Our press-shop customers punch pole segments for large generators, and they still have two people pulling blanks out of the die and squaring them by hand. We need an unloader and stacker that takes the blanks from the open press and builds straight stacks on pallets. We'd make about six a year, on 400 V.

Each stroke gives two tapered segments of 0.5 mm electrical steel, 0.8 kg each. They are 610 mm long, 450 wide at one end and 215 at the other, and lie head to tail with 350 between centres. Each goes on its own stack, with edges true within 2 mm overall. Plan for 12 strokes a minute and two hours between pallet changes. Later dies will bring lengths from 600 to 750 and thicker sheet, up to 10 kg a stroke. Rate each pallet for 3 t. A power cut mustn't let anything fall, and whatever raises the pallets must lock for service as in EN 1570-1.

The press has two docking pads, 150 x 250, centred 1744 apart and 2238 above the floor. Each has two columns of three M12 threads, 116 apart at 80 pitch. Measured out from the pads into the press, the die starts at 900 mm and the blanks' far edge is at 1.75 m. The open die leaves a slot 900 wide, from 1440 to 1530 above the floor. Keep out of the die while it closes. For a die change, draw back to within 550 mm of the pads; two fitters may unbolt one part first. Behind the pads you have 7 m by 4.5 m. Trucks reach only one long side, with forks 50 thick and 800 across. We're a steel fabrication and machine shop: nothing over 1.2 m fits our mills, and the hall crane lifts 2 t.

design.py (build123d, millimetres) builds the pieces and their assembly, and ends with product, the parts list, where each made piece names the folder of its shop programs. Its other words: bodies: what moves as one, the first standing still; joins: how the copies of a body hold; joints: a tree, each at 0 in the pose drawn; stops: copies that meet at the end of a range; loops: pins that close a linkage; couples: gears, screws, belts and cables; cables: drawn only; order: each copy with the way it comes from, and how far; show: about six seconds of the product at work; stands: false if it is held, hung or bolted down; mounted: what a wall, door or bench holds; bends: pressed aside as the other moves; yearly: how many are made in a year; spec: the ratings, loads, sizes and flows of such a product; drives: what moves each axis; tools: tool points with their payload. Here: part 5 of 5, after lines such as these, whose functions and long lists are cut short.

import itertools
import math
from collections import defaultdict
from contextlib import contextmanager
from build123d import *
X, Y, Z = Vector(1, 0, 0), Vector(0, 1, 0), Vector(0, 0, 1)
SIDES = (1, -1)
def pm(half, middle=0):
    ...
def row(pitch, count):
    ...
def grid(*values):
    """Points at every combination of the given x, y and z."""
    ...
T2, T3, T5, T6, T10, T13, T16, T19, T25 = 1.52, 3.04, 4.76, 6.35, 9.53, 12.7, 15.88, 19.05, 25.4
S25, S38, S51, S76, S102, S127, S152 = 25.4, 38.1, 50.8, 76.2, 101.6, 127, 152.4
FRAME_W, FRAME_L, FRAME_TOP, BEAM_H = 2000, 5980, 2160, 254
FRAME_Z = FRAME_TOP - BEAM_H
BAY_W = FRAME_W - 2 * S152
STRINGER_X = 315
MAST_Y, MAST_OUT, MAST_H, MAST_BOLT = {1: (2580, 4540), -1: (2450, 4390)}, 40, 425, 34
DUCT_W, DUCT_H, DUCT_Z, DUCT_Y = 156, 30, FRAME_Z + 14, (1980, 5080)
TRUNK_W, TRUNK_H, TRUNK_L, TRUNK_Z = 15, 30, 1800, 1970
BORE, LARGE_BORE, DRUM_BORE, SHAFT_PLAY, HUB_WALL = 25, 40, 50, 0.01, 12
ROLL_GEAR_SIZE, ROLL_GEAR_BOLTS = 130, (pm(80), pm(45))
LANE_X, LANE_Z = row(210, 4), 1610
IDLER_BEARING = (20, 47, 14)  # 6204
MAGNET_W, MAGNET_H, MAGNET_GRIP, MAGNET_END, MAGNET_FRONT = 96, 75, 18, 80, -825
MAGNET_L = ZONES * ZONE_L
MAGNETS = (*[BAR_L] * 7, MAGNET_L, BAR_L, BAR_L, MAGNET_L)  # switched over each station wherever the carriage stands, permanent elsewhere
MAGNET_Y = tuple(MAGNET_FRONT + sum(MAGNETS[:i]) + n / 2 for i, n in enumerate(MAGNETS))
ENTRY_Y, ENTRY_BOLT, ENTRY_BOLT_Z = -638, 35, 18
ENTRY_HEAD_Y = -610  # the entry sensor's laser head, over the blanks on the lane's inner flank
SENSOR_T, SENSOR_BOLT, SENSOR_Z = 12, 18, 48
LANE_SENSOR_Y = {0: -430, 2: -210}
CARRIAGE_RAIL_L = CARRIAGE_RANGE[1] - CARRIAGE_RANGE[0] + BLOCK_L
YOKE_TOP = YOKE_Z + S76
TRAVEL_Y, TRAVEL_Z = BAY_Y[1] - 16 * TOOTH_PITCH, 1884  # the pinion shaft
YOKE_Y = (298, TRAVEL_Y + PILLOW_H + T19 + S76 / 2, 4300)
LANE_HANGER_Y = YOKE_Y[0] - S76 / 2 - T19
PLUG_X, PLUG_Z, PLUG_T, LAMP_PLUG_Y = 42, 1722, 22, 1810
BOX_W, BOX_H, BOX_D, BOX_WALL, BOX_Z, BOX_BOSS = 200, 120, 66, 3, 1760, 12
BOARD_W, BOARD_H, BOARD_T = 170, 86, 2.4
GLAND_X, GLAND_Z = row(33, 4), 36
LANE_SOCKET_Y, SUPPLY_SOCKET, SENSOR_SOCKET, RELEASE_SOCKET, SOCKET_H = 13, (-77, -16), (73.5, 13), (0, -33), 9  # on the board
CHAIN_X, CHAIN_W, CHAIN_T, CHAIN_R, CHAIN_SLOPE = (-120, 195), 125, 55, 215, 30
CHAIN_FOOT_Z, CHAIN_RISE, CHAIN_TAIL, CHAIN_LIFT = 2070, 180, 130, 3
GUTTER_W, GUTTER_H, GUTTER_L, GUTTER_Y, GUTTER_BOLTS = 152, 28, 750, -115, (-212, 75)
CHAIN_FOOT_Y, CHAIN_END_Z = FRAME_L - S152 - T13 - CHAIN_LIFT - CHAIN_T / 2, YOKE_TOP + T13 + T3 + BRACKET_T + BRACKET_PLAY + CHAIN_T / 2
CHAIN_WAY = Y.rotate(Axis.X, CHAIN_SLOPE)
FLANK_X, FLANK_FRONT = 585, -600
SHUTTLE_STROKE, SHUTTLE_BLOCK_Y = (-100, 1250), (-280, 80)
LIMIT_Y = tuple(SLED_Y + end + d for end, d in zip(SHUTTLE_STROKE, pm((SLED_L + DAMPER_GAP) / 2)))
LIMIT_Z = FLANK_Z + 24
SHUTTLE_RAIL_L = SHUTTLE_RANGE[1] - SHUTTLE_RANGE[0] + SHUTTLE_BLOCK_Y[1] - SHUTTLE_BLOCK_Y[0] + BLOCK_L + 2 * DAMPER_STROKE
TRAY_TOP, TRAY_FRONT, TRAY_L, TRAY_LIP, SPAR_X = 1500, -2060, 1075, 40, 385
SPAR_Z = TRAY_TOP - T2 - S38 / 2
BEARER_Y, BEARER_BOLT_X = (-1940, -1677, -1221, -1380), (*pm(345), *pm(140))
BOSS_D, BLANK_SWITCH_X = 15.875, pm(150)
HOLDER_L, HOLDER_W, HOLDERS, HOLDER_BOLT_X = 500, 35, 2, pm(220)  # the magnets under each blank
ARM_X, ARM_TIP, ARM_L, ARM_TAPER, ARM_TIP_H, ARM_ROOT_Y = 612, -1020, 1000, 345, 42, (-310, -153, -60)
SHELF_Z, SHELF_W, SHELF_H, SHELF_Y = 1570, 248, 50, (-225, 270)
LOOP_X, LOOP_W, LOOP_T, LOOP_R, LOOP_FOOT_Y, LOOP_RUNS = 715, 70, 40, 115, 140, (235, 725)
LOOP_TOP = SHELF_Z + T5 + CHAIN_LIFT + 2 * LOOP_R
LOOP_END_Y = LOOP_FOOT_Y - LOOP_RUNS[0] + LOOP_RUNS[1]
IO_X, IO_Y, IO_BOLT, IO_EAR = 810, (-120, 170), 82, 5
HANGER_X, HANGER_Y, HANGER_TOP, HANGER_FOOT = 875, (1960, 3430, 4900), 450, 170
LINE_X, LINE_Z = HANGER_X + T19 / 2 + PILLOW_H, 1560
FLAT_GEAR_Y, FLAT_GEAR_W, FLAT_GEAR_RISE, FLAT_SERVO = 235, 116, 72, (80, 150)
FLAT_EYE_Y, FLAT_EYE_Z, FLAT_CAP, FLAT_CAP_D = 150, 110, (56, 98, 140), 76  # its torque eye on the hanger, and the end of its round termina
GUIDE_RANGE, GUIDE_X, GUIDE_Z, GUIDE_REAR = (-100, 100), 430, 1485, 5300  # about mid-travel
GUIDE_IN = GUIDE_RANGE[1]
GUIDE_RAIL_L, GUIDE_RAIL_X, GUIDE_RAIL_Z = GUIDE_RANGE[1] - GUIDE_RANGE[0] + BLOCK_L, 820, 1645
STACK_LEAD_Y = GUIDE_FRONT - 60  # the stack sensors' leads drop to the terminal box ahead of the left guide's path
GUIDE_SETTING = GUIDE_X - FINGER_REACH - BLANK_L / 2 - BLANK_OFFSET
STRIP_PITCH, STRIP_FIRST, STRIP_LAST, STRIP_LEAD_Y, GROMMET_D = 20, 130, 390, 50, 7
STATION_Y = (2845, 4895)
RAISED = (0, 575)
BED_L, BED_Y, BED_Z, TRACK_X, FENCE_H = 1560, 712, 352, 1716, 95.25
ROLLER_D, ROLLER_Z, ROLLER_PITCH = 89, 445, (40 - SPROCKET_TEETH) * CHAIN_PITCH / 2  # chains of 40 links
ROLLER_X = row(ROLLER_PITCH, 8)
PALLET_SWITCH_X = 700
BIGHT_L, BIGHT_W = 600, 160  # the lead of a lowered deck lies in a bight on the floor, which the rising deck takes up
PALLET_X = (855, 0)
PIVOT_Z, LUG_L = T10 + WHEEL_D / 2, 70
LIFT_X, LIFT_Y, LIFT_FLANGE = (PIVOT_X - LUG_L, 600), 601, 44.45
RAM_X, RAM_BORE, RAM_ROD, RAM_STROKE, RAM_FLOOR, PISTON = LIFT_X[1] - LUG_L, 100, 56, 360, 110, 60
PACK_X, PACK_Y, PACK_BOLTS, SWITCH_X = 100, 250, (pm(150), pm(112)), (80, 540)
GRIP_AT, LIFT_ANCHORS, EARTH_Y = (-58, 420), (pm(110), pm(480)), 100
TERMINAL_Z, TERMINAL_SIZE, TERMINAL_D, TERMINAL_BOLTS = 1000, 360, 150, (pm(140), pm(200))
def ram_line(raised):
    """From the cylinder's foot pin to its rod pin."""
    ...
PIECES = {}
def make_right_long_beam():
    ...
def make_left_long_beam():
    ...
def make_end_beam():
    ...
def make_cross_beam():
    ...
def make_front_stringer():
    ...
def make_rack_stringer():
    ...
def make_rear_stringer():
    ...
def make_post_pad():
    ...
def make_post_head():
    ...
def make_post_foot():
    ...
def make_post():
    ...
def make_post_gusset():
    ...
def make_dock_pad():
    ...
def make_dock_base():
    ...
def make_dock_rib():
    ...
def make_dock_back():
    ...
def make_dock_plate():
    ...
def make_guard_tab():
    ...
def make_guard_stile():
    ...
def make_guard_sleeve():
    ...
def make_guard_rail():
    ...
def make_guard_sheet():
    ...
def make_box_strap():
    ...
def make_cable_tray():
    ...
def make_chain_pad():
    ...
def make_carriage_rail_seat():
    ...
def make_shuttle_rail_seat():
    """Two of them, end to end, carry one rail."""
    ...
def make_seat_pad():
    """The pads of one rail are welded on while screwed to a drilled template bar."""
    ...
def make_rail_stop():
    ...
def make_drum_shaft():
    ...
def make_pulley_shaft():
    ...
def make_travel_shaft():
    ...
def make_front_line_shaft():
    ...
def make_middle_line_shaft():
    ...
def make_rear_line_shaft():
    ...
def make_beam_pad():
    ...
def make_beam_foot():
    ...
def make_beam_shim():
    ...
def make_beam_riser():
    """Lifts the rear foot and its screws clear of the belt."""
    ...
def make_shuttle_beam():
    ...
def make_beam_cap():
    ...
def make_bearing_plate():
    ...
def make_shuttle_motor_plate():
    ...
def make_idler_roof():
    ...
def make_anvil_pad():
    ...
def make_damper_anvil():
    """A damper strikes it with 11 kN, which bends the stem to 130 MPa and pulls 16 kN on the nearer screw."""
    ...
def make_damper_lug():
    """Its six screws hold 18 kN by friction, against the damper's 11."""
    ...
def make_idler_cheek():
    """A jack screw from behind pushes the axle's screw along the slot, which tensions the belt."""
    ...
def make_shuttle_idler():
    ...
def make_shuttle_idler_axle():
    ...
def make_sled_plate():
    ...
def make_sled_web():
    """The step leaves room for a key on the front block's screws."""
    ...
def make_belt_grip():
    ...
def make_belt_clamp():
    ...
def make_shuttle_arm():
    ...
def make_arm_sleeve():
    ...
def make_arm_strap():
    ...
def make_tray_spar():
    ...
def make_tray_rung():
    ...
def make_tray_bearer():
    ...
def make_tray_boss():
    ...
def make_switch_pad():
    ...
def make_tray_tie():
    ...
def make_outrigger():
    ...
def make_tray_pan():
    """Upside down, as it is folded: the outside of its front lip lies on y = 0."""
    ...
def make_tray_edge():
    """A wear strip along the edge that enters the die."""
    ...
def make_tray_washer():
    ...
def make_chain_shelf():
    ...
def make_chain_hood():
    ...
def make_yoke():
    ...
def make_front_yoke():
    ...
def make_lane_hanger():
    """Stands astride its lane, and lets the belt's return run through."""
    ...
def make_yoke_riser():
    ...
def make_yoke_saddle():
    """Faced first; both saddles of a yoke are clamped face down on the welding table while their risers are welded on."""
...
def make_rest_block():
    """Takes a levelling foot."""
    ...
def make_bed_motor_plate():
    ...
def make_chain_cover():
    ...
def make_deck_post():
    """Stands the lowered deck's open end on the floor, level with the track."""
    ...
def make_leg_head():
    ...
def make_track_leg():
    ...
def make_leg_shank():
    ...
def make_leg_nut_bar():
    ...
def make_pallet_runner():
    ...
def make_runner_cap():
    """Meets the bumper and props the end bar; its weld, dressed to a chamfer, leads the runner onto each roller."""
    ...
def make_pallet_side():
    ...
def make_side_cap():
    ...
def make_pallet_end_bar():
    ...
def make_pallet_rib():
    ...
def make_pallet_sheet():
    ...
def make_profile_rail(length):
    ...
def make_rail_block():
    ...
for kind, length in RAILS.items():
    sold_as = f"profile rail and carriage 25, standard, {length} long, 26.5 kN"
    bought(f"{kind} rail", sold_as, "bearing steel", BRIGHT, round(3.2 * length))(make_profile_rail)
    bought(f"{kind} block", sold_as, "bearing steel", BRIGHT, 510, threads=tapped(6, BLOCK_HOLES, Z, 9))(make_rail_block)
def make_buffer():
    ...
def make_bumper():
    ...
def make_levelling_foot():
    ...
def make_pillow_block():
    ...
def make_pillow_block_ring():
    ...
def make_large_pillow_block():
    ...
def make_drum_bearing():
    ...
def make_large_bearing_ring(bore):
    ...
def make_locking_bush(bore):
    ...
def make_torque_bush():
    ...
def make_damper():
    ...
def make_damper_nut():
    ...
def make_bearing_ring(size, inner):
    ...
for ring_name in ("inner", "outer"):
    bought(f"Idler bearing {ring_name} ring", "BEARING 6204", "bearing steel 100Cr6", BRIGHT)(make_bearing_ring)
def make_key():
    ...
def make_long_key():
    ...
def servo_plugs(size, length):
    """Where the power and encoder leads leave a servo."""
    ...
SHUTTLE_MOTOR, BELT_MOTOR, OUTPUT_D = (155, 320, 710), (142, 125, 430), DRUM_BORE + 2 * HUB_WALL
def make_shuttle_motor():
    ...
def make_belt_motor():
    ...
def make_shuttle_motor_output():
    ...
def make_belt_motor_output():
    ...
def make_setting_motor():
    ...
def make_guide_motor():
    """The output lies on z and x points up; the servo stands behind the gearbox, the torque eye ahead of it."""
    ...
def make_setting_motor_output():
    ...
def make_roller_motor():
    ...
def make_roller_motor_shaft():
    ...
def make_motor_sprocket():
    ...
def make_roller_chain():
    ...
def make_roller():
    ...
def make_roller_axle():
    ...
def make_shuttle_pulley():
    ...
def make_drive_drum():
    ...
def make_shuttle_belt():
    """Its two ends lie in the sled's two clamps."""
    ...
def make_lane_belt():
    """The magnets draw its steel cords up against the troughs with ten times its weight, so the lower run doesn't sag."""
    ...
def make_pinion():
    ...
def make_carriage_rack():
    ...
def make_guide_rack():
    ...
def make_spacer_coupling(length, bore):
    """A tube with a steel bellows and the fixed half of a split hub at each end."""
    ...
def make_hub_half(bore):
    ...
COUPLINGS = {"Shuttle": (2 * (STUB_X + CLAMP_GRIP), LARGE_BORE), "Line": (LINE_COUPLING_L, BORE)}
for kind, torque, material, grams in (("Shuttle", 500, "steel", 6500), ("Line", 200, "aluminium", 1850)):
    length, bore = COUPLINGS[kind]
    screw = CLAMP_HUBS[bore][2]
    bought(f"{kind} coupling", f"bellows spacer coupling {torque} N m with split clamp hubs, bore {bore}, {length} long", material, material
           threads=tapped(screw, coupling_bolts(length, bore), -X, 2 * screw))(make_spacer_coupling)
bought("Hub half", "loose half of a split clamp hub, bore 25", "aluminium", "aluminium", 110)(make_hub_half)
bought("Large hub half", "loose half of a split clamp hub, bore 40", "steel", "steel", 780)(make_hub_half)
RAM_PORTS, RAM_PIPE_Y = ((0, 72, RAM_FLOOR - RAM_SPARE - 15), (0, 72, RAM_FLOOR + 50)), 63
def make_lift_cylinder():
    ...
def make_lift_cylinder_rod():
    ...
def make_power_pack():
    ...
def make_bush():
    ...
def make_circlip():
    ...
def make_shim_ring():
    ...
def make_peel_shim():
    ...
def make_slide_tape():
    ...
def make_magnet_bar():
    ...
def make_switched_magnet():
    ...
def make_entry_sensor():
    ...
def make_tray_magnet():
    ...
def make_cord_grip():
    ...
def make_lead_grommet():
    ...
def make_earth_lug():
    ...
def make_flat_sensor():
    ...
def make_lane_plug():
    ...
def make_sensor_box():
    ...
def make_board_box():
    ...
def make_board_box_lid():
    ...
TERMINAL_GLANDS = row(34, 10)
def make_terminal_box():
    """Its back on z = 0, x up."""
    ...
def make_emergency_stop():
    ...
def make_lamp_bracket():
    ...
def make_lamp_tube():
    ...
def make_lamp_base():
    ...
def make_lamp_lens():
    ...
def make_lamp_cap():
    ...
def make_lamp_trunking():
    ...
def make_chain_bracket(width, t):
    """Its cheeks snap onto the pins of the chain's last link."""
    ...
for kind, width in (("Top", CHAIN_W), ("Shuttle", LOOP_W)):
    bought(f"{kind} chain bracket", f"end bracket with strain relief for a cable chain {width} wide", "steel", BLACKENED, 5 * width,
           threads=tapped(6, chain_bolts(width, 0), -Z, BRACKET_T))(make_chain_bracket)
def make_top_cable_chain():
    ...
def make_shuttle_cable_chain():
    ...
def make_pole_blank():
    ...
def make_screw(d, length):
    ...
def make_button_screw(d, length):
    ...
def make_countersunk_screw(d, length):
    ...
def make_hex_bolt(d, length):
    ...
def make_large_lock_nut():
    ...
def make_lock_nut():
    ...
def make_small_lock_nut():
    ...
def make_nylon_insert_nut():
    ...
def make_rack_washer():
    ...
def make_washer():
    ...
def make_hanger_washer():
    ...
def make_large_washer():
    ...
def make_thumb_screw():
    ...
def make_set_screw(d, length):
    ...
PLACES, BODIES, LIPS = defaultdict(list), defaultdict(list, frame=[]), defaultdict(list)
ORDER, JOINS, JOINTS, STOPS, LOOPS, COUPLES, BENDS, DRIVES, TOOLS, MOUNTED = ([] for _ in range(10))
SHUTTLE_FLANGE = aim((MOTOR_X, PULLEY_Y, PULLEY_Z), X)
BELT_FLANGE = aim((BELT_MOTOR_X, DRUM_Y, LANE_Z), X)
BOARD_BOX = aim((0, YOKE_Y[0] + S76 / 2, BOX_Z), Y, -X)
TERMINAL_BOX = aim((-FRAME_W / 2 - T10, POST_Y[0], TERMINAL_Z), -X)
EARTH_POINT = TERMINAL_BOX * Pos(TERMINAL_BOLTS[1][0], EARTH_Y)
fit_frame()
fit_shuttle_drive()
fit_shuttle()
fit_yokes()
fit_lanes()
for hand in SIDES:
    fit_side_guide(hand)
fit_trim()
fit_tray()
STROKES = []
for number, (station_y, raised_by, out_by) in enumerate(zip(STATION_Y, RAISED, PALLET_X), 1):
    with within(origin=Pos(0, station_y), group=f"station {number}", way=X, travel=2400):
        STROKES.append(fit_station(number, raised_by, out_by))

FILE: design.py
# ======================================================================== Cables
# Rails, all from the control cabinet, which holds their breakers, by the terminal box's socket:
#   400 V 3~, 63 A, through the drives and the contactors that the emergency stop and the doors of the cell's fence open:
#     shuttle servo 5 kW (30 A peak) with brake: orange 4 x 6 + 2 x 1.5 mm2; its encoder: orange 12-core
#     belt servo 3 kW (18 A peak): 4 x 2.5 mm2 and encoder lead, through the right top chain
#     carriage and two guide servos 0.75 kW (6 A peak), with brake and encoder: one hybrid lead each
#     two power packs 3 kW (6.5 A) with lowering valves: 7 x 1.5 mm2 each
#     four roller motors 0.75 kW (2 A) with brakes, and the pallet sensor beside each: 12 x 0.75 mm2 each
#   Earth: a core in each motor's lead, which also earths the lift, deck, track or carriage under it; 16 mm2 to the frame
#   24 V DC, 20 A, kept on at an emergency stop:
#     magnet board (7 A, fused at 10): 2.5 mm2 and 14 release signals through the left top chain; 14 switches, each for
#       one 0.125 A zone in all four lanes, by the green plugs and 18 x 0.25 mm2; each lane has a 2.5 A fuse, and the
#       lanes' sensors, which answer through the same plugs, have one of 1 A
#     fieldbus boxes on the shuttle, through its chain: two blank switches, four 0.6 A tray magnets
#     two shuttle limit sensors, four stack sensors, four lift sensors, four lamps: 4 x 0.5 mm2 on 2 A breakers
# A lift rises only while its deck's pallet sensor is made; rollers turn only while its lower lift sensor is.
# A limit sensor brakes the shuttle; its acceleration is set by the payload (10 m/s2 with 10 kg).
# The belts stop with a blank over its pocket before the zones above it let go.
CABLES = []
SERVO_LEAD, GREY_LEAD, ENCODER_LEAD, HOSE = "#f0602a rubber", "#9a9d9c rubber", "#2f8a4c rubber", "black rubber"


def cable(d, finish, through):
    CABLES.append({"d": d, "finish": finish, "through": [[body, [round(v, 1) for v in at], [round(v, 4) for v in way.normalized()]] for body, at, way in through]})


def lead(d, finish, *route, bend=None):
    """A cable along corners, which it rounds; a body's name holds for the corners after it."""
    corners = []
    for item in route:
        if isinstance(item, str):
            body = item
        else:
            corners.append((body, Vector(item)))
    runs = [b[1] - a[1] for a, b in zip(corners, corners[1:])]
    through = [(*corners[0], runs[0])]
    for (body, at), before, after in zip(corners[1:], runs, runs[1:]):
        r = min(bend or 5 * d, 0.48 * before.length, 0.48 * after.length)
        through += [(body, at - before.normalized() * r, before), (body, at + after.normalized() * r, after)]
    cable(d, finish, [*through, (*corners[-1], runs[-1])])


def gland(i, s):
    return (TERMINAL_BOX * Pos(s * (TERMINAL_SIZE / 2 + 10), TERMINAL_GLANDS[i], 95)).position


def from_above(i, d):
    """From a top gland of the terminal box into the cable tray."""
    at, x, z = gland(i, 1), -FRAME_W / 2 - 14 - 14 * i, DUCT_Z + T3 + d / 2
    return ["frame", at, (at.X, at.Y, 1450), (x, at.Y, 1700), (x, at.Y, z)], x, z


def from_below(i, d):
    at = gland(i, -1)
    return ["frame", at, (at.X, at.Y, 300), (at.X - 60, at.Y, d / 2), (at.X - 200 + 14 * (i - 5), at.Y, d / 2)], at.X - 200 + 14 * (i - 5), d / 2


def under_frame(i, d, y):
    """Along the tray, out of its rear end, and in under the left long beam at y."""
    route, x, z = from_above(i, d)
    return [*route, (x, DUCT_Y[1] + 40, z), (x, DUCT_Y[1] + 200, FRAME_Z - 14), (x, y, FRAME_Z - 14)]


def over_chain(i, d, x):
    """On through a top cable chain, as far as the carriage."""
    middle, cross = Vector(x, CHAIN_FOOT_Y - CHAIN_R, CHAIN_FOOT_Z + CHAIN_RISE), 5365 + 14 * i
    arch = [middle + Y.rotate(Axis.X, a) * CHAIN_R for a in range(0, 91 + CHAIN_SLOPE, 20)]
    foot = arch[-1] - CHAIN_WAY * (arch[-1].Z - CHAIN_END_Z) / CHAIN_WAY.Z
    return [*under_frame(i, d, cross), (x, cross, FRAME_Z - 14), (x, CHAIN_FOOT_Y, FRAME_Z - 14), *arch, "carriage", foot, (x, GUTTER_END, CHAIN_END_Z)]


def into_magnet(x, end, z, s):
    """Along the magnets' flank, under the lane beam's edge, and into the socket near that end of a switched magnet."""
    return [(x + 5, end - s * 100, z), (x + 45, end - s * 10, z), (x + 45, end + s * 50, z), (x, end + s * 50, z)]


def into_socket(x, y):
    """From the level of the box's glands into a socket of the magnet board."""
    return [(BOARD_BOX * Pos(x, y, z)).position for z in (GLAND_Z, BOX_BOSS + BOARD_T + SOCKET_H)]


def coil(x, y, r, z, rise, turns):
    return [(x + (r + 4 * k) * math.cos(-k * math.pi / 4), y + (r + 4 * k) * math.sin(-k * math.pi / 4), z + rise * k / 8) for k in range(2, 8 * turns + 3)]


GUTTER_END, ABOVE = YOKE_Y[2] + GUTTER_Y - GUTTER_L / 2 - 70, YOKE_TOP + 24
power, encoder = ((SHUTTLE_FLANGE * Pos(at)).position for at in servo_plugs(*SHUTTLE_MOTOR[::2]))
lead(16, SERVO_LEAD, "frame", power, power - Y * 200, (1085, 1960, 1150), (1035, 1740, 480), (980, 1590, 200), (740, 1520, 8), *coil(330, 1590, 120, 8, 17, 2),
     (-100, 1560, 8), (-420, 1600, 8), (-750, 1460, 8), (gland(0, -1).X, 1420, 8), (gland(0, -1).X, gland(0, -1).Y, 120), gland(0, -1), bend=300)
lead(10, SERVO_LEAD, "frame", encoder, encoder - Y * 90, encoder + (0, -120, -170), (1120, 2150, 1690), (1090, 2040, 1100), (1095, 1850, 420), (1090, 1560, 60), (900, 1450, 5), (700, 1560, 30),
     (560, 1830, 5), (0, 1850, 5), (-450, 1700, 5), (-760, 1510, 5), (-1200, 1490, 30), (-1200, gland(1, -1).Y, 60), (gland(1, -1).X, gland(1, -1).Y, 300), gland(1, -1), bend=300)

for i, d, finish, x, plug in zip((0, 1), (13, 9), (SERVO_LEAD, ENCODER_LEAD), (CHAIN_X[1] + 30, CHAIN_X[1] + 10), servo_plugs(*BELT_MOTOR[::2])):
    end = (BELT_FLANGE * Pos(plug)).position
    lead(d, finish, *over_chain(i, d, x), (x + 130, GUTTER_END - 90 - 25 * i, ABOVE), (450 + 20 * i, GUTTER_END, ABOVE), (450 + 20 * i, 5000 - 20 * i, end.Z), (end.X, 5100 - 20 * i, end.Z), end)
lead(11, SERVO_LEAD, *over_chain(2, 11, CHAIN_X[1] - 20), (0, 3400, ABOVE), (-66, 3000, 2020), (-66, TRAVEL_Y - 155, 2020), (-66, TRAVEL_Y - 155, TRAVEL_Z + 66))
for i, s, socket in ((3, -1, SENSOR_SOCKET), (4, 1, SUPPLY_SOCKET)):
    at = (BOARD_BOX * Pos(socket[0], 0, GLAND_Z)).position
    lead(8, GREY_LEAD, *over_chain(i, 8, CHAIN_X[0] + 20 * s), (s * 210, 3400, YOKE_TOP + 4), (s * 210, 2600, YOKE_TOP + 4), (s * 210, 700, at.Z), (s * 210, at.Y, at.Z), at, *into_socket(*socket))
    if socket == SENSOR_SOCKET:  # the control lead's other cores
        lead(6, GREY_LEAD, "carriage", at, *into_socket(*RELEASE_SOCKET))
for n, gland_x in enumerate(GLAND_X):
    (at, end), x, y, z = into_socket(-gland_x, LANE_SOCKET_Y), LANE_X[n] + PLUG_X, LANE_HANGER_Y - PLUG_T / 2, PLUG_Z
    lead(8, GREY_LEAD, "carriage", end, at, at + Z * 88, (x - LANE_X[n] / 3, y, at.Z + 88), (x, y, z + 66), (x, y, z + 26))
    side, low = LANE_X[n] + S127 / 2 + 42, LANE_Z - 20
    flank, (first, second) = LANE_X[n] + MAGNET_W / 2, (at for at, length in zip(MAGNET_Y, MAGNETS) if length == MAGNET_L)
    lead(8, GREY_LEAD, "carriage", (x + 19, y, z - 6), (side, y, z - 6), (side, y, low), (flank + 5, y + 150, low), *into_magnet(flank, first - MAGNET_L / 2, low, 1))
    lead(8, GREY_LEAD, "carriage", *into_magnet(flank, first + MAGNET_L / 2, low, -1)[::-1], *into_magnet(flank, second - MAGNET_L / 2, low, 1))
    if n != 1:
        start = (LANE_X[n] + S127 / 2 + 6, LANE_SENSOR_Y[n] + 26, LANE_Z + SENSOR_Z) if n in LANE_SENSOR_Y else (side - 20, ENTRY_Y + 52, LANE_Z - 10)
        lead(4, GREY_LEAD, "carriage", start, (start[0], y - 50, start[2]), (start[0], y - 50, z), (x + 12, y - 50, z + 9), (x + 12, y - PLUG_T / 2, z + 9))
(head_x, case_x), y, z = pm((S127 + SENSOR_T) / 2, LANE_X[-1]), LANE_HANGER_Y - 2, LANE_Z + SENSOR_Z
lead(4, GREY_LEAD, "carriage", (head_x, ENTRY_HEAD_Y + 26, z), (head_x, y, z), (head_x, y, YOKE_TOP), (case_x, y, YOKE_TOP), (case_x, y, z),  # over the belt, on the hanger's face
     (case_x, ENTRY_Y + 150, z), (case_x, ENTRY_Y + 100, LANE_Z - 10), (case_x, ENTRY_Y + 52, LANE_Z - 10))

for i, s in ((5, -1), (6, 1)):
    end = Vector(s * LINE_X + FLAT_CAP[1] - 35, HANGER_Y[2] + FLAT_GEAR_Y + FLAT_CAP[2] + FLAT_CAP_D / 2, LINE_Z + FLAT_CAP[0])
    cross, up = 5365 + 14 * i, s * LINE_X - 20
    lead(11, "black rubber", *under_frame(i, 11, cross), (up, cross, FRAME_Z - 32), (up, cross, end.Z + 90), (end.X, cross, end.Z), end)

route, tray_x, tray_z = from_above(7, 8)
bend_y, loop_z = LOOP_FOOT_Y - LOOP_RUNS[0], LOOP_TOP + LOOP_T / 2 - LOOP_R

lead(8, GREY_LEAD, *route, (tray_x, 1880, tray_z), (tray_x + 60, 1880, FRAME_Z - 20), (LOOP_X + 70, 1880, FRAME_Z - 20), (LOOP_X + 70, 1960, loop_z + LOOP_R), (LOOP_X, 1960, loop_z + LOOP_R), (LOOP_X, LOOP_END_Y + 40, loop_z + LOOP_R),
     "shuttle", *[Vector(LOOP_X, bend_y, loop_z) + Z.rotate(Axis.X, a) * LOOP_R for a in range(0, 181, 30)], (LOOP_X, IO_Y[1] + 40, loop_z - LOOP_R), (IO_X - 42, IO_Y[1] + 50, loop_z - LOOP_R))
lead(8, "#d8d8d4 rubber", "shuttle", (IO_X, IO_Y[1] - 73, SHELF_Z + 28), (IO_X, 50, SHELF_Z + 28), (IO_X + 110, 40, SHELF_Z + 28), (IO_X + 110, -70, SHELF_Z + 28), (IO_X + 42, -70, SHELF_Z + 28))
limit_x, (front, rear) = -FLANK_X - (S76 + SENSOR_T) / 2, LIMIT_Y
lead(5, GREY_LEAD, "frame", (limit_x, front + 26, LIMIT_Z), (limit_x, rear - 26, LIMIT_Z))
lead(5, GREY_LEAD, "frame", (limit_x, rear + 26, LIMIT_Z), (limit_x, 1825, LIMIT_Z), (gland(8, 1).X + 8, 1825, LIMIT_Z), gland(8, 1) + (8, 0, 150), gland(8, 1) + X * 8)
tray_leads = [start for x, y in zip(BLANK_SWITCH_X, BEARER_Y[1::2])
              for start in ((x + 26, y + S38 / 2 + T10 + SENSOR_T / 2), *grid(HOLDER_L / 2, [y - S38 / 2 - (i + 0.5) * HOLDER_W for i in range(HOLDERS)]))]
for (x, y), aside in zip(tray_leads, row(5, len(tray_leads))):
    z, port = SPAR_Z - S38 / 2 - 3, 3 * aside - 140
    lead(4, GREY_LEAD, "shuttle", (x, y, SPAR_Z), (x + 35, y, SPAR_Z), (x + 75, y, z), (SPAR_X - aside, y, z), (SPAR_X - aside, 8 + aside, z), (IO_X - 30, 8 + aside, z),
         (SHELF_W + ARM_X + 25, port, z), (SHELF_W + ARM_X + 25, port, SHELF_Z + 25), (IO_X + 42, port, SHELF_Z + 25))
lead(7, "#9bbf30 rubber", "frame", *[(EARTH_POINT * Pos(at)).position for at in ((0, -28, 4), (0, -55, 4), (-50, -65, 20), (-50, -EARTH_Y, 30), (8, -EARTH_Y, 30))])

route, tray_x, tray_z = from_above(8, 6)
lamp_z, lamp_x, inner_x, plug_z = FRAME_Z + BEAM_H / 2 - 14, FRAME_W / 2 + MAST_OUT, BAY_W / 2 - 8, FRAME_Z + S102 + PLUG_T / 2
lead(6, GREY_LEAD, *route, (tray_x, MAST_Y[-1][0] - 200, tray_z), (-lamp_x, MAST_Y[-1][0] - 8, lamp_z - 50), (-lamp_x, MAST_Y[-1][0] - 8, lamp_z))
for s in SIDES:
    near, far = MAST_Y[s]
    lead(6, GREY_LEAD, "frame", (s * lamp_x, near + 8, lamp_z), (s * lamp_x, near + 8, lamp_z - 50), (s * (FRAME_W + TRUNK_W) / 2, near + 50, TRUNK_Z), (s * (FRAME_W + TRUNK_W) / 2, far - 50, TRUNK_Z),
         (s * lamp_x, far, lamp_z - 50), (s * lamp_x, far, lamp_z))
route, tray_x, tray_z = from_above(9, 6)
lead(6, GREY_LEAD, *route[:-1], (tray_x, 1850, FRAME_Z - 45), (-inner_x + 20, 1850, FRAME_Z - 45), (-inner_x + 60, 1850, FRAME_Z - 4), (60, 1850, FRAME_Z - 4), (160, LAMP_PLUG_Y, plug_z), (STRINGER_X - 26, LAMP_PLUG_Y, plug_z))
lead(6, GREY_LEAD, "frame", (STRINGER_X + 26, LAMP_PLUG_Y, plug_z), (520, LAMP_PLUG_Y, plug_z), (700, 1850, FRAME_Z - 6), (FRAME_W / 2 + 20, 1850, FRAME_Z - 6), (FRAME_W / 2 + 3, 2000, FRAME_Z + 20),
     (FRAME_W / 2 + 3, MAST_Y[1][0] - 120, FRAME_Z + 20), (lamp_x, MAST_Y[1][0] - 8, lamp_z - 50), (lamp_x, MAST_Y[1][0] - 8, lamp_z), bend=60)
for s in SIDES:
    x, outside, z, over = s * (GUIDE_X - GUIDE_IN - T13 - SENSOR_T / 2), s * (GUIDE_X - GUIDE_IN + S51 + 30), GUIDE_Z + S38 / 2, GUIDE_Z + S38 + 3
    for k, y in enumerate(STATION_Y):  # through the guide bar, so that they stay under the belts
        lead(4, GREY_LEAD, f"{'right' if s > 0 else 'left'} guide", (x, y + 26, z), (x, y + STRIP_LEAD_Y, z), (outside, y + STRIP_LEAD_Y, z), (outside, y + STRIP_LEAD_Y, over),
             (outside, 2950 + 450 * k, over), (s * (700 - GUIDE_IN), 3000 + 300 * k, z + 30), "frame", (s * 760, 3100 + 20 * k, FRAME_Z - 200), (s * 760, 3100 + 20 * k, FRAME_Z - 40), (s * 760, 3910 + 10 * k + 5 * s, FRAME_Z - 3),
             (-FRAME_W / 2 - 20 - 10 * k - 5 * s, 3910 + 10 * k + 5 * s, FRAME_Z - 3), (-FRAME_W / 2 - 20 - 10 * k - 5 * s, STACK_LEAD_Y, FRAME_Z - 3), gland(9, 1) + (4 * s, 8 * k - 4, 150), gland(9, 1) + (4 * s, 8 * k - 4, 0))

for n, (y, raised) in enumerate(zip(STATION_Y, RAISED)):
    deck, inside, motor_y, motor_z = f"deck {n + 1}", y - BED_Y + 60, y - BED_Y - T13 - ROLL_GEAR_SIZE / 2 - 4, ROLLER_Z - ROLLER_PITCH - 88
    route, x, z = from_below(2 + 4 * (1 - n), 11)
    lead(11, GREY_LEAD, *route, (x, y + 420, z), (x + 120, y + 420, 170), (-860, y + 420, 170), (-760, y + 420, 16), (PACK_X + 130, y + 420, 16), (PACK_X + 130, y + 420, 190), (PACK_X + 130, y + PACK_Y + 40, 190))
    route, x, z = from_below(3 + 4 * (1 - n), 11)
    box_x = ROLLER_X[0] + ROLL_GEAR_SIZE / 2 + 215
    bight_x, bight_y = box_x + BIGHT_L - raised / 2, motor_y - BIGHT_W
    lead(11, GREY_LEAD, *route, (x, bight_y, z), (bight_x, bight_y, z), (bight_x, motor_y, z), (box_x, motor_y, z), deck, (box_x, motor_y, raised + motor_z), bend=BIGHT_W / 2)
    route, x, z = from_below(4 + 4 * (1 - n), 11)
    box_x += TRACK_X + 2 * ROLLER_X[-1]
    up, down = TRACK_X - BED_L / 2 + 40, TRACK_X + ROLLER_X[-2]
    lead(11, GREY_LEAD, *route, (x, inside, z), (up, inside, z), (up, inside, BED_Z - 7), (down, inside, BED_Z - 7), (down, inside, 100), (box_x, motor_y, 100), (box_x, motor_y, motor_z))
    for body, at, box, lifted in ((deck, 26 - PALLET_SWITCH_X, box_x - TRACK_X - 2 * ROLLER_X[-1], raised), ("frame", TRACK_X + PALLET_SWITCH_X + 26, box_x, 0)):
        start, end = Vector(at, y - BED_Y - S25 / 2, lifted + BED_Z + S127 + FENCE_H + SENSOR_T / 2), Vector(box + 22, motor_y, lifted + motor_z + 12)
        lead(4, GREY_LEAD, body, start, start + X * 30, start + (30, -40, 0), start + (30, -40, -255), end + (50, 0, 156), end + X * 50, end)
    route, x, z = from_below(5 + 4 * (1 - n), 5)
    switch_y, switch_z = y + LIFT_FLANGE / 2 - LIFT_Y, S127 + SENSOR_T / 2
    lead(5, GREY_LEAD, *route, (x, y - LIFT_Y - 15, z), (-150, y - LIFT_Y - 15, z), (-100, y - LIFT_Y - 15, switch_z), (-20, switch_y, switch_z), (SWITCH_X[0] - 26, switch_y, switch_z))
    lead(5, GREY_LEAD, "frame", (SWITCH_X[0] + 26, switch_y, switch_z), (SWITCH_X[1] - 26, switch_y, switch_z))
    for k, port in enumerate(RAM_PORTS):
        at, valve = Vector(RAM_X, y + port[1], PIVOT_Z) + ram_line(raised).normalized() * port[2], Vector(PACK_X, y + PACK_Y - 65, 60 + 60 * k)
        run, r, barrel = Vector(at.X - valve.X, 0, at.Z - valve.Z).normalized(), (valve.Y - at.Y) / 2, f"cylinder {n + 1}"
        cable(12, HOSE, [("frame", valve, -Y), ("frame", valve + (run - Y) * r, run), (barrel, at - (run - Y) * r, run), (barrel, at, -Y)])


def copies(name, piece):
    return [place * piece for place in PLACES[name]]


if __name__ == "__main__":
    assembly = Compound(children=[
        *copies("Right long beam", make_right_long_beam()),  # Right long beam
        *copies("Left long beam", make_left_long_beam()),  # Left long beam
        *copies("End beam", make_end_beam()),  # End beam
        *copies("Cross beam", make_cross_beam()),  # Cross beam
        *copies("Front stringer", make_front_stringer()),  # Front stringer
        *copies("Rack stringer", make_rack_stringer()),  # Rack stringer
        *copies("Rear stringer", make_rear_stringer()),  # Rear stringer
        *copies("Post pad", make_post_pad()),  # Post pad
        *copies("Post head", make_post_head()),  # Post head
        *copies("Post foot", make_post_foot()),  # Post foot
        *copies("Post", make_post()),  # Post
        *copies("Post gusset", make_post_gusset()),  # Post gusset
        *copies("Dock pad", make_dock_pad()),  # Dock pad
        *copies("Dock base", make_dock_base()),  # Dock base
        *copies("Dock rib", make_dock_rib()),  # Dock rib
        *copies("Dock back", make_dock_back()),  # Dock back
        *copies("Dock plate", make_dock_plate()),  # Dock plate
        *copies("Guard tab", make_guard_tab()),  # Guard tab
        *copies("Guard stile", make_guard_stile()),  # Guard stile
        *copies("Guard sleeve", make_guard_sleeve()),  # Guard sleeve
        *copies("Guard rail", make_guard_rail()),  # Guard rail
        *copies("Guard sheet", make_guard_sheet()),  # Guard sheet
        *copies("Box strap", make_box_strap()),  # Box strap
        *copies("Cable tray", make_cable_tray()),  # Cable tray
        *copies("Chain pad", make_chain_pad()),  # Chain pad
        *copies("Carriage rail seat", make_carriage_rail_seat()),  # Carriage rail seat
        *copies("Shuttle rail seat", make_shuttle_rail_seat()),  # Shuttle rail seat
        *copies("Seat pad", make_seat_pad()),  # Seat pad
        *copies("Rail stop", make_rail_stop()),  # Rail stop
        *copies("Drum shaft", make_drum_shaft()),  # Drum shaft
        *copies("Pulley shaft", make_pulley_shaft()),  # Pulley shaft
        *copies("Travel shaft", make_travel_shaft()),  # Travel shaft
        *copies("Front line shaft", make_front_line_shaft()),  # Front line shaft
        *copies("Middle line shaft", make_middle_line_shaft()),  # Middle line shaft
        *copies("Rear line shaft", make_rear_line_shaft()),  # Rear line shaft
        *copies("Beam pad", make_beam_pad()),  # Beam pad
        *copies("Beam foot", make_beam_foot()),  # Beam foot
        *copies("Beam shim", make_beam_shim()),  # Beam shim
        *copies("Beam riser", make_beam_riser()),  # Beam riser
        *copies("Shuttle beam", make_shuttle_beam()),  # Shuttle beam
        *copies("Beam cap", make_beam_cap()),  # Beam cap
        *copies("Bearing plate", make_bearing_plate()),  # Bearing plate
        *copies("Shuttle motor plate", make_shuttle_motor_plate()),  # Shuttle motor plate
        *copies("Idler roof", make_idler_roof()),  # Idler roof
        *copies("Anvil pad", make_anvil_pad()),  # Anvil pad
        *copies("Damper anvil", make_damper_anvil()),  # Damper anvil
        *copies("Damper lug", make_damper_lug()),  # Damper lug
        *copies("Idler cheek", make_idler_cheek()),  # Idler cheek
        *copies("Shuttle idler", make_shuttle_idler()),  # Shuttle idler
        *copies("Shuttle idler axle", make_shuttle_idler_axle()),  # Shuttle idler axle
        *copies("Sled plate", make_sled_plate()),  # Sled plate
        *copies("Sled web", make_sled_web()),  # Sled web
        *copies("Belt grip", make_belt_grip()),  # Belt grip
        *copies("Belt clamp", make_belt_clamp()),  # Belt clamp
        *copies("Shuttle arm", make_shuttle_arm()),  # Shuttle arm
        *copies("Arm sleeve", make_arm_sleeve()),  # Arm sleeve
        *copies("Arm strap", make_arm_strap()),  # Arm strap
        *copies("Tray spar", make_tray_spar()),  # Tray spar
        *copies("Tray rung", make_tray_rung()),  # Tray rung
        *copies("Tray bearer", make_tray_bearer()),  # Tray bearer
        *copies("Tray boss", make_tray_boss()),  # Tray boss
        *copies("Switch pad", make_switch_pad()),  # Switch pad
        *copies("Tray tie", make_tray_tie()),  # Tray tie
        *copies("Outrigger", make_outrigger()),  # Outrigger
        *copies("Tray pan", make_tray_pan()),  # Tray pan
        *copies("Tray edge", make_tray_edge()),  # Tray edge
        *copies("Tray washer", make_tray_washer()),  # Tray washer
        *copies("Chain shelf", make_chain_shelf()),  # Chain shelf
        *copies("Chain hood", make_chain_hood()),  # Chain hood
        *copies("Yoke", make_yoke()),  # Yoke
        *copies("Front yoke", make_front_yoke()),  # Front yoke
        *copies("Lane hanger", make_lane_hanger()),  # Lane hanger
        *copies("Yoke riser", make_yoke_riser()),  # Yoke riser
        *copies("Yoke saddle", make_yoke_saddle()),  # Yoke saddle
        *copies("Gear stand", make_gear_stand()),  # Gear stand
        *copies("Bearing stand", make_bearing_stand()),  # Bearing stand
        *copies("Gutter bar", make_gutter_bar()),  # Gutter bar
        *copies("Rear yoke", make_rear_yoke()),  # Rear yoke
        *copies("Chain gutter", make_chain_gutter()),  # Chain gutter
        *copies("Lane beam", make_lane_beam()),  # Lane beam
        *copies("Magnet strip", make_magnet_strip()),  # Magnet strip
        *copies("Nut bar", make_nut_bar()),  # Nut bar
        *copies("Nose block", make_nose_block()),  # Nose block
        *copies("Lane lug", make_lane_lug()),  # Lane lug
        *copies("Jack lug", make_jack_lug()),  # Jack lug
        *copies("Nose cheek", make_nose_cheek()),  # Nose cheek
        *copies("Nose roller", make_nose_roller()),  # Nose roller
        *copies("Nose axle", make_nose_axle()),  # Nose axle
        *copies("Tail cheek", make_tail_cheek()),  # Tail cheek
        *copies("Torque arm", make_torque_arm()),  # Torque arm
        *copies("Short trough", make_short_trough()),  # Short trough
        *copies("Long trough", make_long_trough()),  # Long trough
        *copies("Magnet board", make_magnet_board()),  # Magnet board
        *copies("Shaft hanger", make_shaft_hanger()),  # Shaft hanger
        *copies("Block shelf", make_block_shelf()),  # Block shelf
        *copies("Torque boss", make_torque_boss()),  # Torque boss
        *copies("Guide slide", make_guide_slide()),  # Guide slide
        *copies("Guide bar", make_guide_bar()),  # Guide bar
        *copies("Finger strip", make_finger_strip()),  # Finger strip
        *copies("Side finger", make_side_finger()),  # Side finger
        *copies("Stop finger", make_stop_finger()),  # Stop finger
        *copies("Finger spacer", make_finger_spacer()),  # Finger spacer
        *copies("Finger lip", make_finger_lip()),  # Finger lip
        *copies("Lift channel", make_lift_channel()),  # Lift channel
        *copies("Base channel", make_base_channel()),  # Base channel
        *copies("Switch channel", make_switch_channel()),  # Switch channel
        *copies("Flange bar", make_flange_bar()),  # Flange bar
        *copies("Lock sleeve", make_lock_sleeve()),  # Lock sleeve
        *copies("Lock bolt", make_lock_bolt()),  # Lock bolt
        *copies("Lift end tube", make_lift_end_tube()),  # Lift end tube
        *copies("Pivot beam", make_pivot_beam()),  # Pivot beam
        *copies("Ram beam", make_ram_beam()),  # Ram beam
        *copies("Pivot lug", make_pivot_lug()),  # Pivot lug
        *copies("Pack plate", make_pack_plate()),  # Pack plate
        *copies("Scissor arm", make_scissor_arm()),  # Scissor arm
        *copies("Outer scissor arm", make_outer_scissor_arm()),  # Outer scissor arm
        *copies("Torque tube", make_torque_tube()),  # Torque tube
        *copies("Ram lever", make_ram_lever()),  # Ram lever
        *copies("Inner brace", make_inner_brace()),  # Inner brace
        *copies("Outer brace", make_outer_brace()),  # Outer brace
        *copies("Pivot pin", make_pivot_pin()),  # Pivot pin
        *copies("Foot pin", make_foot_pin()),  # Foot pin
        *copies("Upper wheel pin", make_foot_pin()),  # Upper wheel pin
        *copies("Ram pin", make_ram_pin()),  # Ram pin
        *copies("Lower wheel pin", make_lower_wheel_pin()),  # Lower wheel pin
        *copies("Lift wheel", make_lift_wheel()),  # Lift wheel
        *copies("Wheel spacer", make_wheel_spacer()),  # Wheel spacer
        *copies("Deck rail", make_bed_rail()),  # Deck rail
        *copies("Track rail", make_track_rail()),  # Track rail
        *copies("Deck fence", make_bed_fence()),  # Deck fence
        *copies("Track fence", make_bed_fence()),  # Track fence
        *copies("Deck tie", make_bed_tie()),  # Deck tie
        *copies("Track tie", make_bed_tie()),  # Track tie
        *copies("Deck stop", make_pallet_stop()),  # Deck stop
        *copies("Track stop", make_pallet_stop()),  # Track stop
        *copies("Deck stop beam", make_stop_beam()),  # Deck stop beam
        *copies("Track stop beam", make_stop_beam()),  # Track stop beam
        *copies("Rest block", make_rest_block()),  # Rest block
        *copies("Leg foot", make_rest_block()),  # Leg foot
        *copies("Deck motor plate", make_bed_motor_plate()),  # Deck motor plate
        *copies("Track motor plate", make_bed_motor_plate()),  # Track motor plate
        *copies("Deck chain cover", make_chain_cover()),  # Deck chain cover
        *copies("Track chain cover", make_chain_cover()),  # Track chain cover
        *copies("Deck post", make_deck_post()),  # Deck post
        *copies("Leg head", make_leg_head()),  # Leg head
        *copies("Track leg", make_track_leg()),  # Track leg
        *copies("Leg shank", make_leg_shank()),  # Leg shank
        *copies("Leg nut bar", make_leg_nut_bar()),  # Leg nut bar
        *copies("Pallet runner", make_pallet_runner()),  # Pallet runner
        *copies("Runner cap", make_runner_cap()),  # Runner cap
        *copies("Pallet side", make_pallet_side()),  # Pallet side
        *copies("Side cap", make_side_cap()),  # Side cap
        *copies("Pallet end bar", make_pallet_end_bar()),  # Pallet end bar
        *copies("Pallet rib", make_pallet_rib()),  # Pallet rib
        *copies("Pallet sheet", make_pallet_sheet()),  # Pallet sheet
        *copies("Shuttle rail", make_profile_rail(SHUTTLE_RAIL_L)),  # Shuttle rail
        *copies("Shuttle block", make_rail_block()),  # Shuttle block
        *copies("Carriage rail", make_profile_rail(CARRIAGE_RAIL_L)),  # Carriage rail
        *copies("Carriage block", make_rail_block()),  # Carriage block
        *copies("Guide rail", make_profile_rail(GUIDE_RAIL_L)),  # Guide rail
        *copies("Guide block", make_rail_block()),  # Guide block
        *copies("Buffer", make_buffer()),  # Buffer
        *copies("Bumper", make_bumper()),  # Bumper
        *copies("Levelling foot", make_levelling_foot()),  # Levelling foot
        *copies("Pillow block", make_pillow_block()),  # Pillow block
        *copies("Pillow block ring", make_pillow_block_ring()),  # Pillow block ring
        *copies("Large pillow block", make_large_pillow_block()),  # Large pillow block
        *copies("Drum bearing", make_drum_bearing()),  # Drum bearing
        *copies("Drum bearing inner ring", make_large_bearing_ring(DRUM_BORE)),  # Drum bearing inner ring
        *copies("Large pillow block ring", make_large_bearing_ring(LARGE_BORE)),  # Large pillow block ring
        *copies("Drum locking bush", make_locking_bush(DRUM_BORE)),  # Drum locking bush
        *copies("Pulley locking bush", make_locking_bush(LARGE_BORE)),  # Pulley locking bush
        *copies("Torque bush", make_torque_bush()),  # Torque bush
        *copies("Damper", make_damper()),  # Damper
        *copies("Damper nut", make_damper_nut()),  # Damper nut
        *copies("Idler bearing inner ring", make_bearing_ring(IDLER_BEARING, inner=True)),  # Idler bearing inner ring
        *copies("Idler bearing outer ring", make_bearing_ring(IDLER_BEARING, inner=False)),  # Idler bearing outer ring
        *copies("Key", make_key()),  # Key
        *copies("Long key", make_long_key()),  # Long key
        *copies("Shuttle motor", make_shuttle_motor()),  # Shuttle motor
        *copies("Belt motor", make_belt_motor()),  # Belt motor
        *copies("Shuttle motor output", make_shuttle_motor_output()),  # Shuttle motor output
        *copies("Belt motor output", make_belt_motor_output()),  # Belt motor output
        *copies("Setting motor", make_setting_motor()),  # Setting motor
        *copies("Setting motor output", make_setting_motor_output()),  # Setting motor output
        *copies("Guide motor", make_guide_motor()),  # Guide motor
        *copies("Guide motor output", make_setting_motor_output()),  # Guide motor output
        *copies("Roller motor", make_roller_motor()),  # Roller motor
        *copies("Roller motor shaft", make_roller_motor_shaft()),  # Roller motor shaft
        *copies("Motor sprocket", make_motor_sprocket()),  # Motor sprocket
        *copies("Roller chain", make_roller_chain()),  # Roller chain
        *copies("Roller", make_roller()),  # Roller
        *copies("Roller axle", make_roller_axle()),  # Roller axle
        *copies("Shuttle pulley", make_shuttle_pulley()),  # Shuttle pulley
        *copies("Drive drum", make_drive_drum()),  # Drive drum
        *copies("Shuttle belt", make_shuttle_belt()),  # Shuttle belt
        *copies("Lane belt", make_lane_belt()),  # Lane belt
        *copies("Pinion", make_pinion()),  # Pinion
        *copies("Carriage rack", make_carriage_rack()),  # Carriage rack
        *copies("Guide rack", make_guide_rack()),  # Guide rack
        *copies("Shuttle coupling", make_spacer_coupling(*COUPLINGS["Shuttle"])),  # Shuttle coupling
        *copies("Line coupling", make_spacer_coupling(*COUPLINGS["Line"])),  # Line coupling
        *copies("Hub half", make_hub_half(BORE)),  # Hub half
        *copies("Large hub half", make_hub_half(LARGE_BORE)),  # Large hub half
        *copies("Lift cylinder", make_lift_cylinder()),  # Lift cylinder
        *copies("Lift cylinder rod", make_lift_cylinder_rod()),  # Lift cylinder rod
        *copies("Power pack", make_power_pack()),  # Power pack
        *copies("Bush", make_bush()),  # Bush
        *copies("Circlip", make_circlip()),  # Circlip
        *copies("Shim ring", make_shim_ring()),  # Shim ring
        *copies("Peel shim", make_peel_shim()),  # Peel shim
        *copies("Slide tape", make_slide_tape()),  # Slide tape
        *copies("Magnet bar", make_magnet_bar()),  # Magnet bar
        *copies("Switched magnet", make_switched_magnet()),  # Switched magnet
        *copies("Entry sensor", make_entry_sensor()),  # Entry sensor
        *copies("Entry sensor head", make_flat_sensor()),  # Entry sensor head
        *copies("Tray magnet", make_tray_magnet()),  # Tray magnet
        *copies("Cord grip", make_cord_grip()),  # Cord grip
        *copies("Lead grommet", make_lead_grommet()),  # Lead grommet
        *copies("Earth lug", make_earth_lug()),  # Earth lug
        *copies("Light sensor", make_flat_sensor()),  # Light sensor
        *copies("Blank switch", make_flat_sensor()),  # Blank switch
        *copies("Lane plug", make_lane_plug()),  # Lane plug
        *copies("Sensor box", make_sensor_box()),  # Sensor box
        *copies("Board box", make_board_box()),  # Board box
        *copies("Board box lid", make_board_box_lid()),  # Board box lid
        *copies("Terminal box", make_terminal_box()),  # Terminal box
        *copies("Emergency stop", make_emergency_stop()),  # Emergency stop
        *copies("Lamp bracket", make_lamp_bracket()),  # Lamp bracket
        *copies("Lamp tube", make_lamp_tube()),  # Lamp tube
        *copies("Lamp base", make_lamp_base()),  # Lamp base
        *copies("Lamp lens", make_lamp_lens()),  # Lamp lens
        *copies("Lamp cap", make_lamp_cap()),  # Lamp cap
        *copies("Lamp trunking", make_lamp_trunking()),  # Lamp trunking
        *copies("Top chain bracket", make_chain_bracket(CHAIN_W, CHAIN_T)),  # Top chain bracket
        *copies("Shuttle chain bracket", make_chain_bracket(LOOP_W, LOOP_T)),  # Shuttle chain bracket
        *copies("Top cable chain", make_top_cable_chain()),  # Top cable chain
        *copies("Shuttle cable chain", make_shuttle_cable_chain()),  # Shuttle cable chain
        *copies("Pole blank", make_pole_blank()),  # Pole blank
        *copies("Large lock nut", make_large_lock_nut()),  # Large lock nut
        *copies("Lock nut", make_lock_nut()),  # Lock nut
        *copies("Small lock nut", make_small_lock_nut()),  # Small lock nut
        *copies("Nylon-insert nut", make_nylon_insert_nut()),  # Nylon-insert nut
        *copies("Rack washer", make_rack_washer()),  # Rack washer
        *copies("Washer", make_washer()),  # Washer
        *copies("Hanger washer", make_hanger_washer()),  # Hanger washer
        *copies("Large washer", make_large_washer()),  # Large washer
        *copies("Thumb screw", make_thumb_screw()),  # Thumb screw
        *copies("Screw M16x40", make_screw(16, 40)),  # Screw M16x40
        *copies("Button screw M6x8", make_button_screw(6, 8)),  # Button screw M6x8
        *copies("Screw M6x25", make_screw(6, 25)),  # Screw M6x25
        *copies("Button screw M8x25", make_button_screw(8, 25)),  # Button screw M8x25
        *copies("Hex bolt M6x45", make_hex_bolt(6, 45)),  # Hex bolt M6x45
        *copies("Screw M12x35", make_screw(12, 35)),  # Screw M12x35
        *copies("Screw M12x65", make_screw(12, 65)),  # Screw M12x65
        *copies("Screw M12x40", make_screw(12, 40)),  # Screw M12x40
        *copies("Screw M8x30", make_screw(8, 30)),  # Screw M8x30
        *copies("Button screw M8x20", make_button_screw(8, 20)),  # Button screw M8x20
        *copies("Screw M12x45", make_screw(12, 45)),  # Screw M12x45
        *copies("Screw M4x16", make_screw(4, 16)),  # Screw M4x16
        *copies("Screw M10x30", make_screw(10, 30)),  # Screw M10x30
        *copies("Screw M14x40", make_screw(14, 40)),  # Screw M14x40
        *copies("Set screw M8x8", make_set_screw(8, 8)),  # Set screw M8x8
        *copies("Screw M8x45", make_screw(8, 45)),  # Screw M8x45
        *copies("Screw M6x40", make_screw(6, 40)),  # Screw M6x40
        *copies("Screw M6x20", make_screw(6, 20)),  # Screw M6x20
        *copies("Screw M8x25", make_screw(8, 25)),  # Screw M8x25
        *copies("Set screw M6x6", make_set_screw(6, 6)),  # Set screw M6x6
        *copies("Set screw M8x12", make_set_screw(8, 12)),  # Set screw M8x12
        *copies("Screw M8x35", make_screw(8, 35)),  # Screw M8x35
        *copies("Button screw M5x10", make_button_screw(5, 10)),  # Button screw M5x10
        *copies("Hex bolt M8x50", make_hex_bolt(8, 50)),  # Hex bolt M8x50
        *copies("Button screw M4x10", make_button_screw(4, 10)),  # Button screw M4x10
        *copies("Screw M14x35", make_screw(14, 35)),  # Screw M14x35
        *copies("Hex bolt M12x35", make_hex_bolt(12, 35)),  # Hex bolt M12x35
        *copies("Screw M10x25", make_screw(10, 25)),  # Screw M10x25
        *copies("Screw M6x35", make_screw(6, 35)),  # Screw M6x35
        *copies("Screw M4x20", make_screw(4, 20)),  # Screw M4x20
        *copies("Screw M8x100", make_screw(8, 100)),  # Screw M8x100
        *copies("Countersunk screw M12x35", make_countersunk_screw(12, 35)),  # Countersunk screw M12x35
        *copies("Screw M6x16", make_screw(6, 16)),  # Screw M6x16
        *copies("Screw M4x30", make_screw(4, 30)),  # Screw M4x30
        *copies("Button screw M6x10", make_button_screw(6, 10)),  # Button screw M6x10
        *copies("Screw M3x8", make_screw(3, 8)),  # Screw M3x8
        *copies("Screw M8x12", make_screw(8, 12)),  # Screw M8x12
        *copies("Screw M10x60", make_screw(10, 60)),  # Screw M10x60
        *copies("Screw M6x80", make_screw(6, 80)),  # Screw M6x80
        *copies("Button screw M6x16", make_button_screw(6, 16)),  # Button screw M6x16
        *copies("Screw M10x55", make_screw(10, 55)),  # Screw M10x55
        *copies("Screw M8x20", make_screw(8, 20)),  # Screw M8x20
        *copies("Screw M6x12", make_screw(6, 12)),  # Screw M6x12
        *copies("Screw M12x25", make_screw(12, 25)),  # Screw M12x25
        *copies("Button screw M4x6", make_button_screw(4, 6)),  # Button screw M4x6
        *copies("Hex bolt M8x16", make_hex_bolt(8, 16)),  # Hex bolt M8x16
    ])

product = {
    "name": "Overhead magnetic-belt stacker for rotor and stator laminations",
    "yearly": 6,
    "pieces": PIECES,
    "bodies": dict(BODIES),
    "joins": JOINS,  # welds are MAG, and TIG on the aluminium tray; each weldment is painted before anything is screwed to it
    "joints": JOINTS,
    "stops": STOPS,
    "loops": LOOPS,
    "couples": COUPLES,
    "bends": BENDS,
    "drives": DRIVES,
    "tools": TOOLS,
    "cables": CABLES,
    "order": ORDER,
    "show": [
        {"move": {"shuttle": SHUTTLE_STROKE[1], "pallet 1": -PALLET_X[0], "track 1 roller 1": -math.degrees(2 * PALLET_X[0] / ROLLER_D)}, "seconds": 1.5},
        {"move": {"lift 1": 340, "right guide": GUIDE_SETTING - GUIDE_IN, "left guide": GUIDE_SETTING - GUIDE_IN, "carriage": -150}, "seconds": 1.2},
        {"move": {"belts": 2160, "shuttle": 0}, "seconds": 1.5},
        {"move": {"lift 2": -STROKES[1], "right guide": -180, "left guide": -180, "carriage": 200}, "seconds": 1.2},
        {"move": {"pallet 2": 1400, "track 2 roller 1": math.degrees(2 * 1400 / ROLLER_D), "shuttle": SHUTTLE_STROKE[1]}, "seconds": 1.5},
    ],
    "stands": False,
    "mounted": MOUNTED,  # anchored to the floor, inside a fenced cell that keeps hands from the shuttle, belts and scissors
    "spec": {"grams": 4800000, "volts": 400},
}
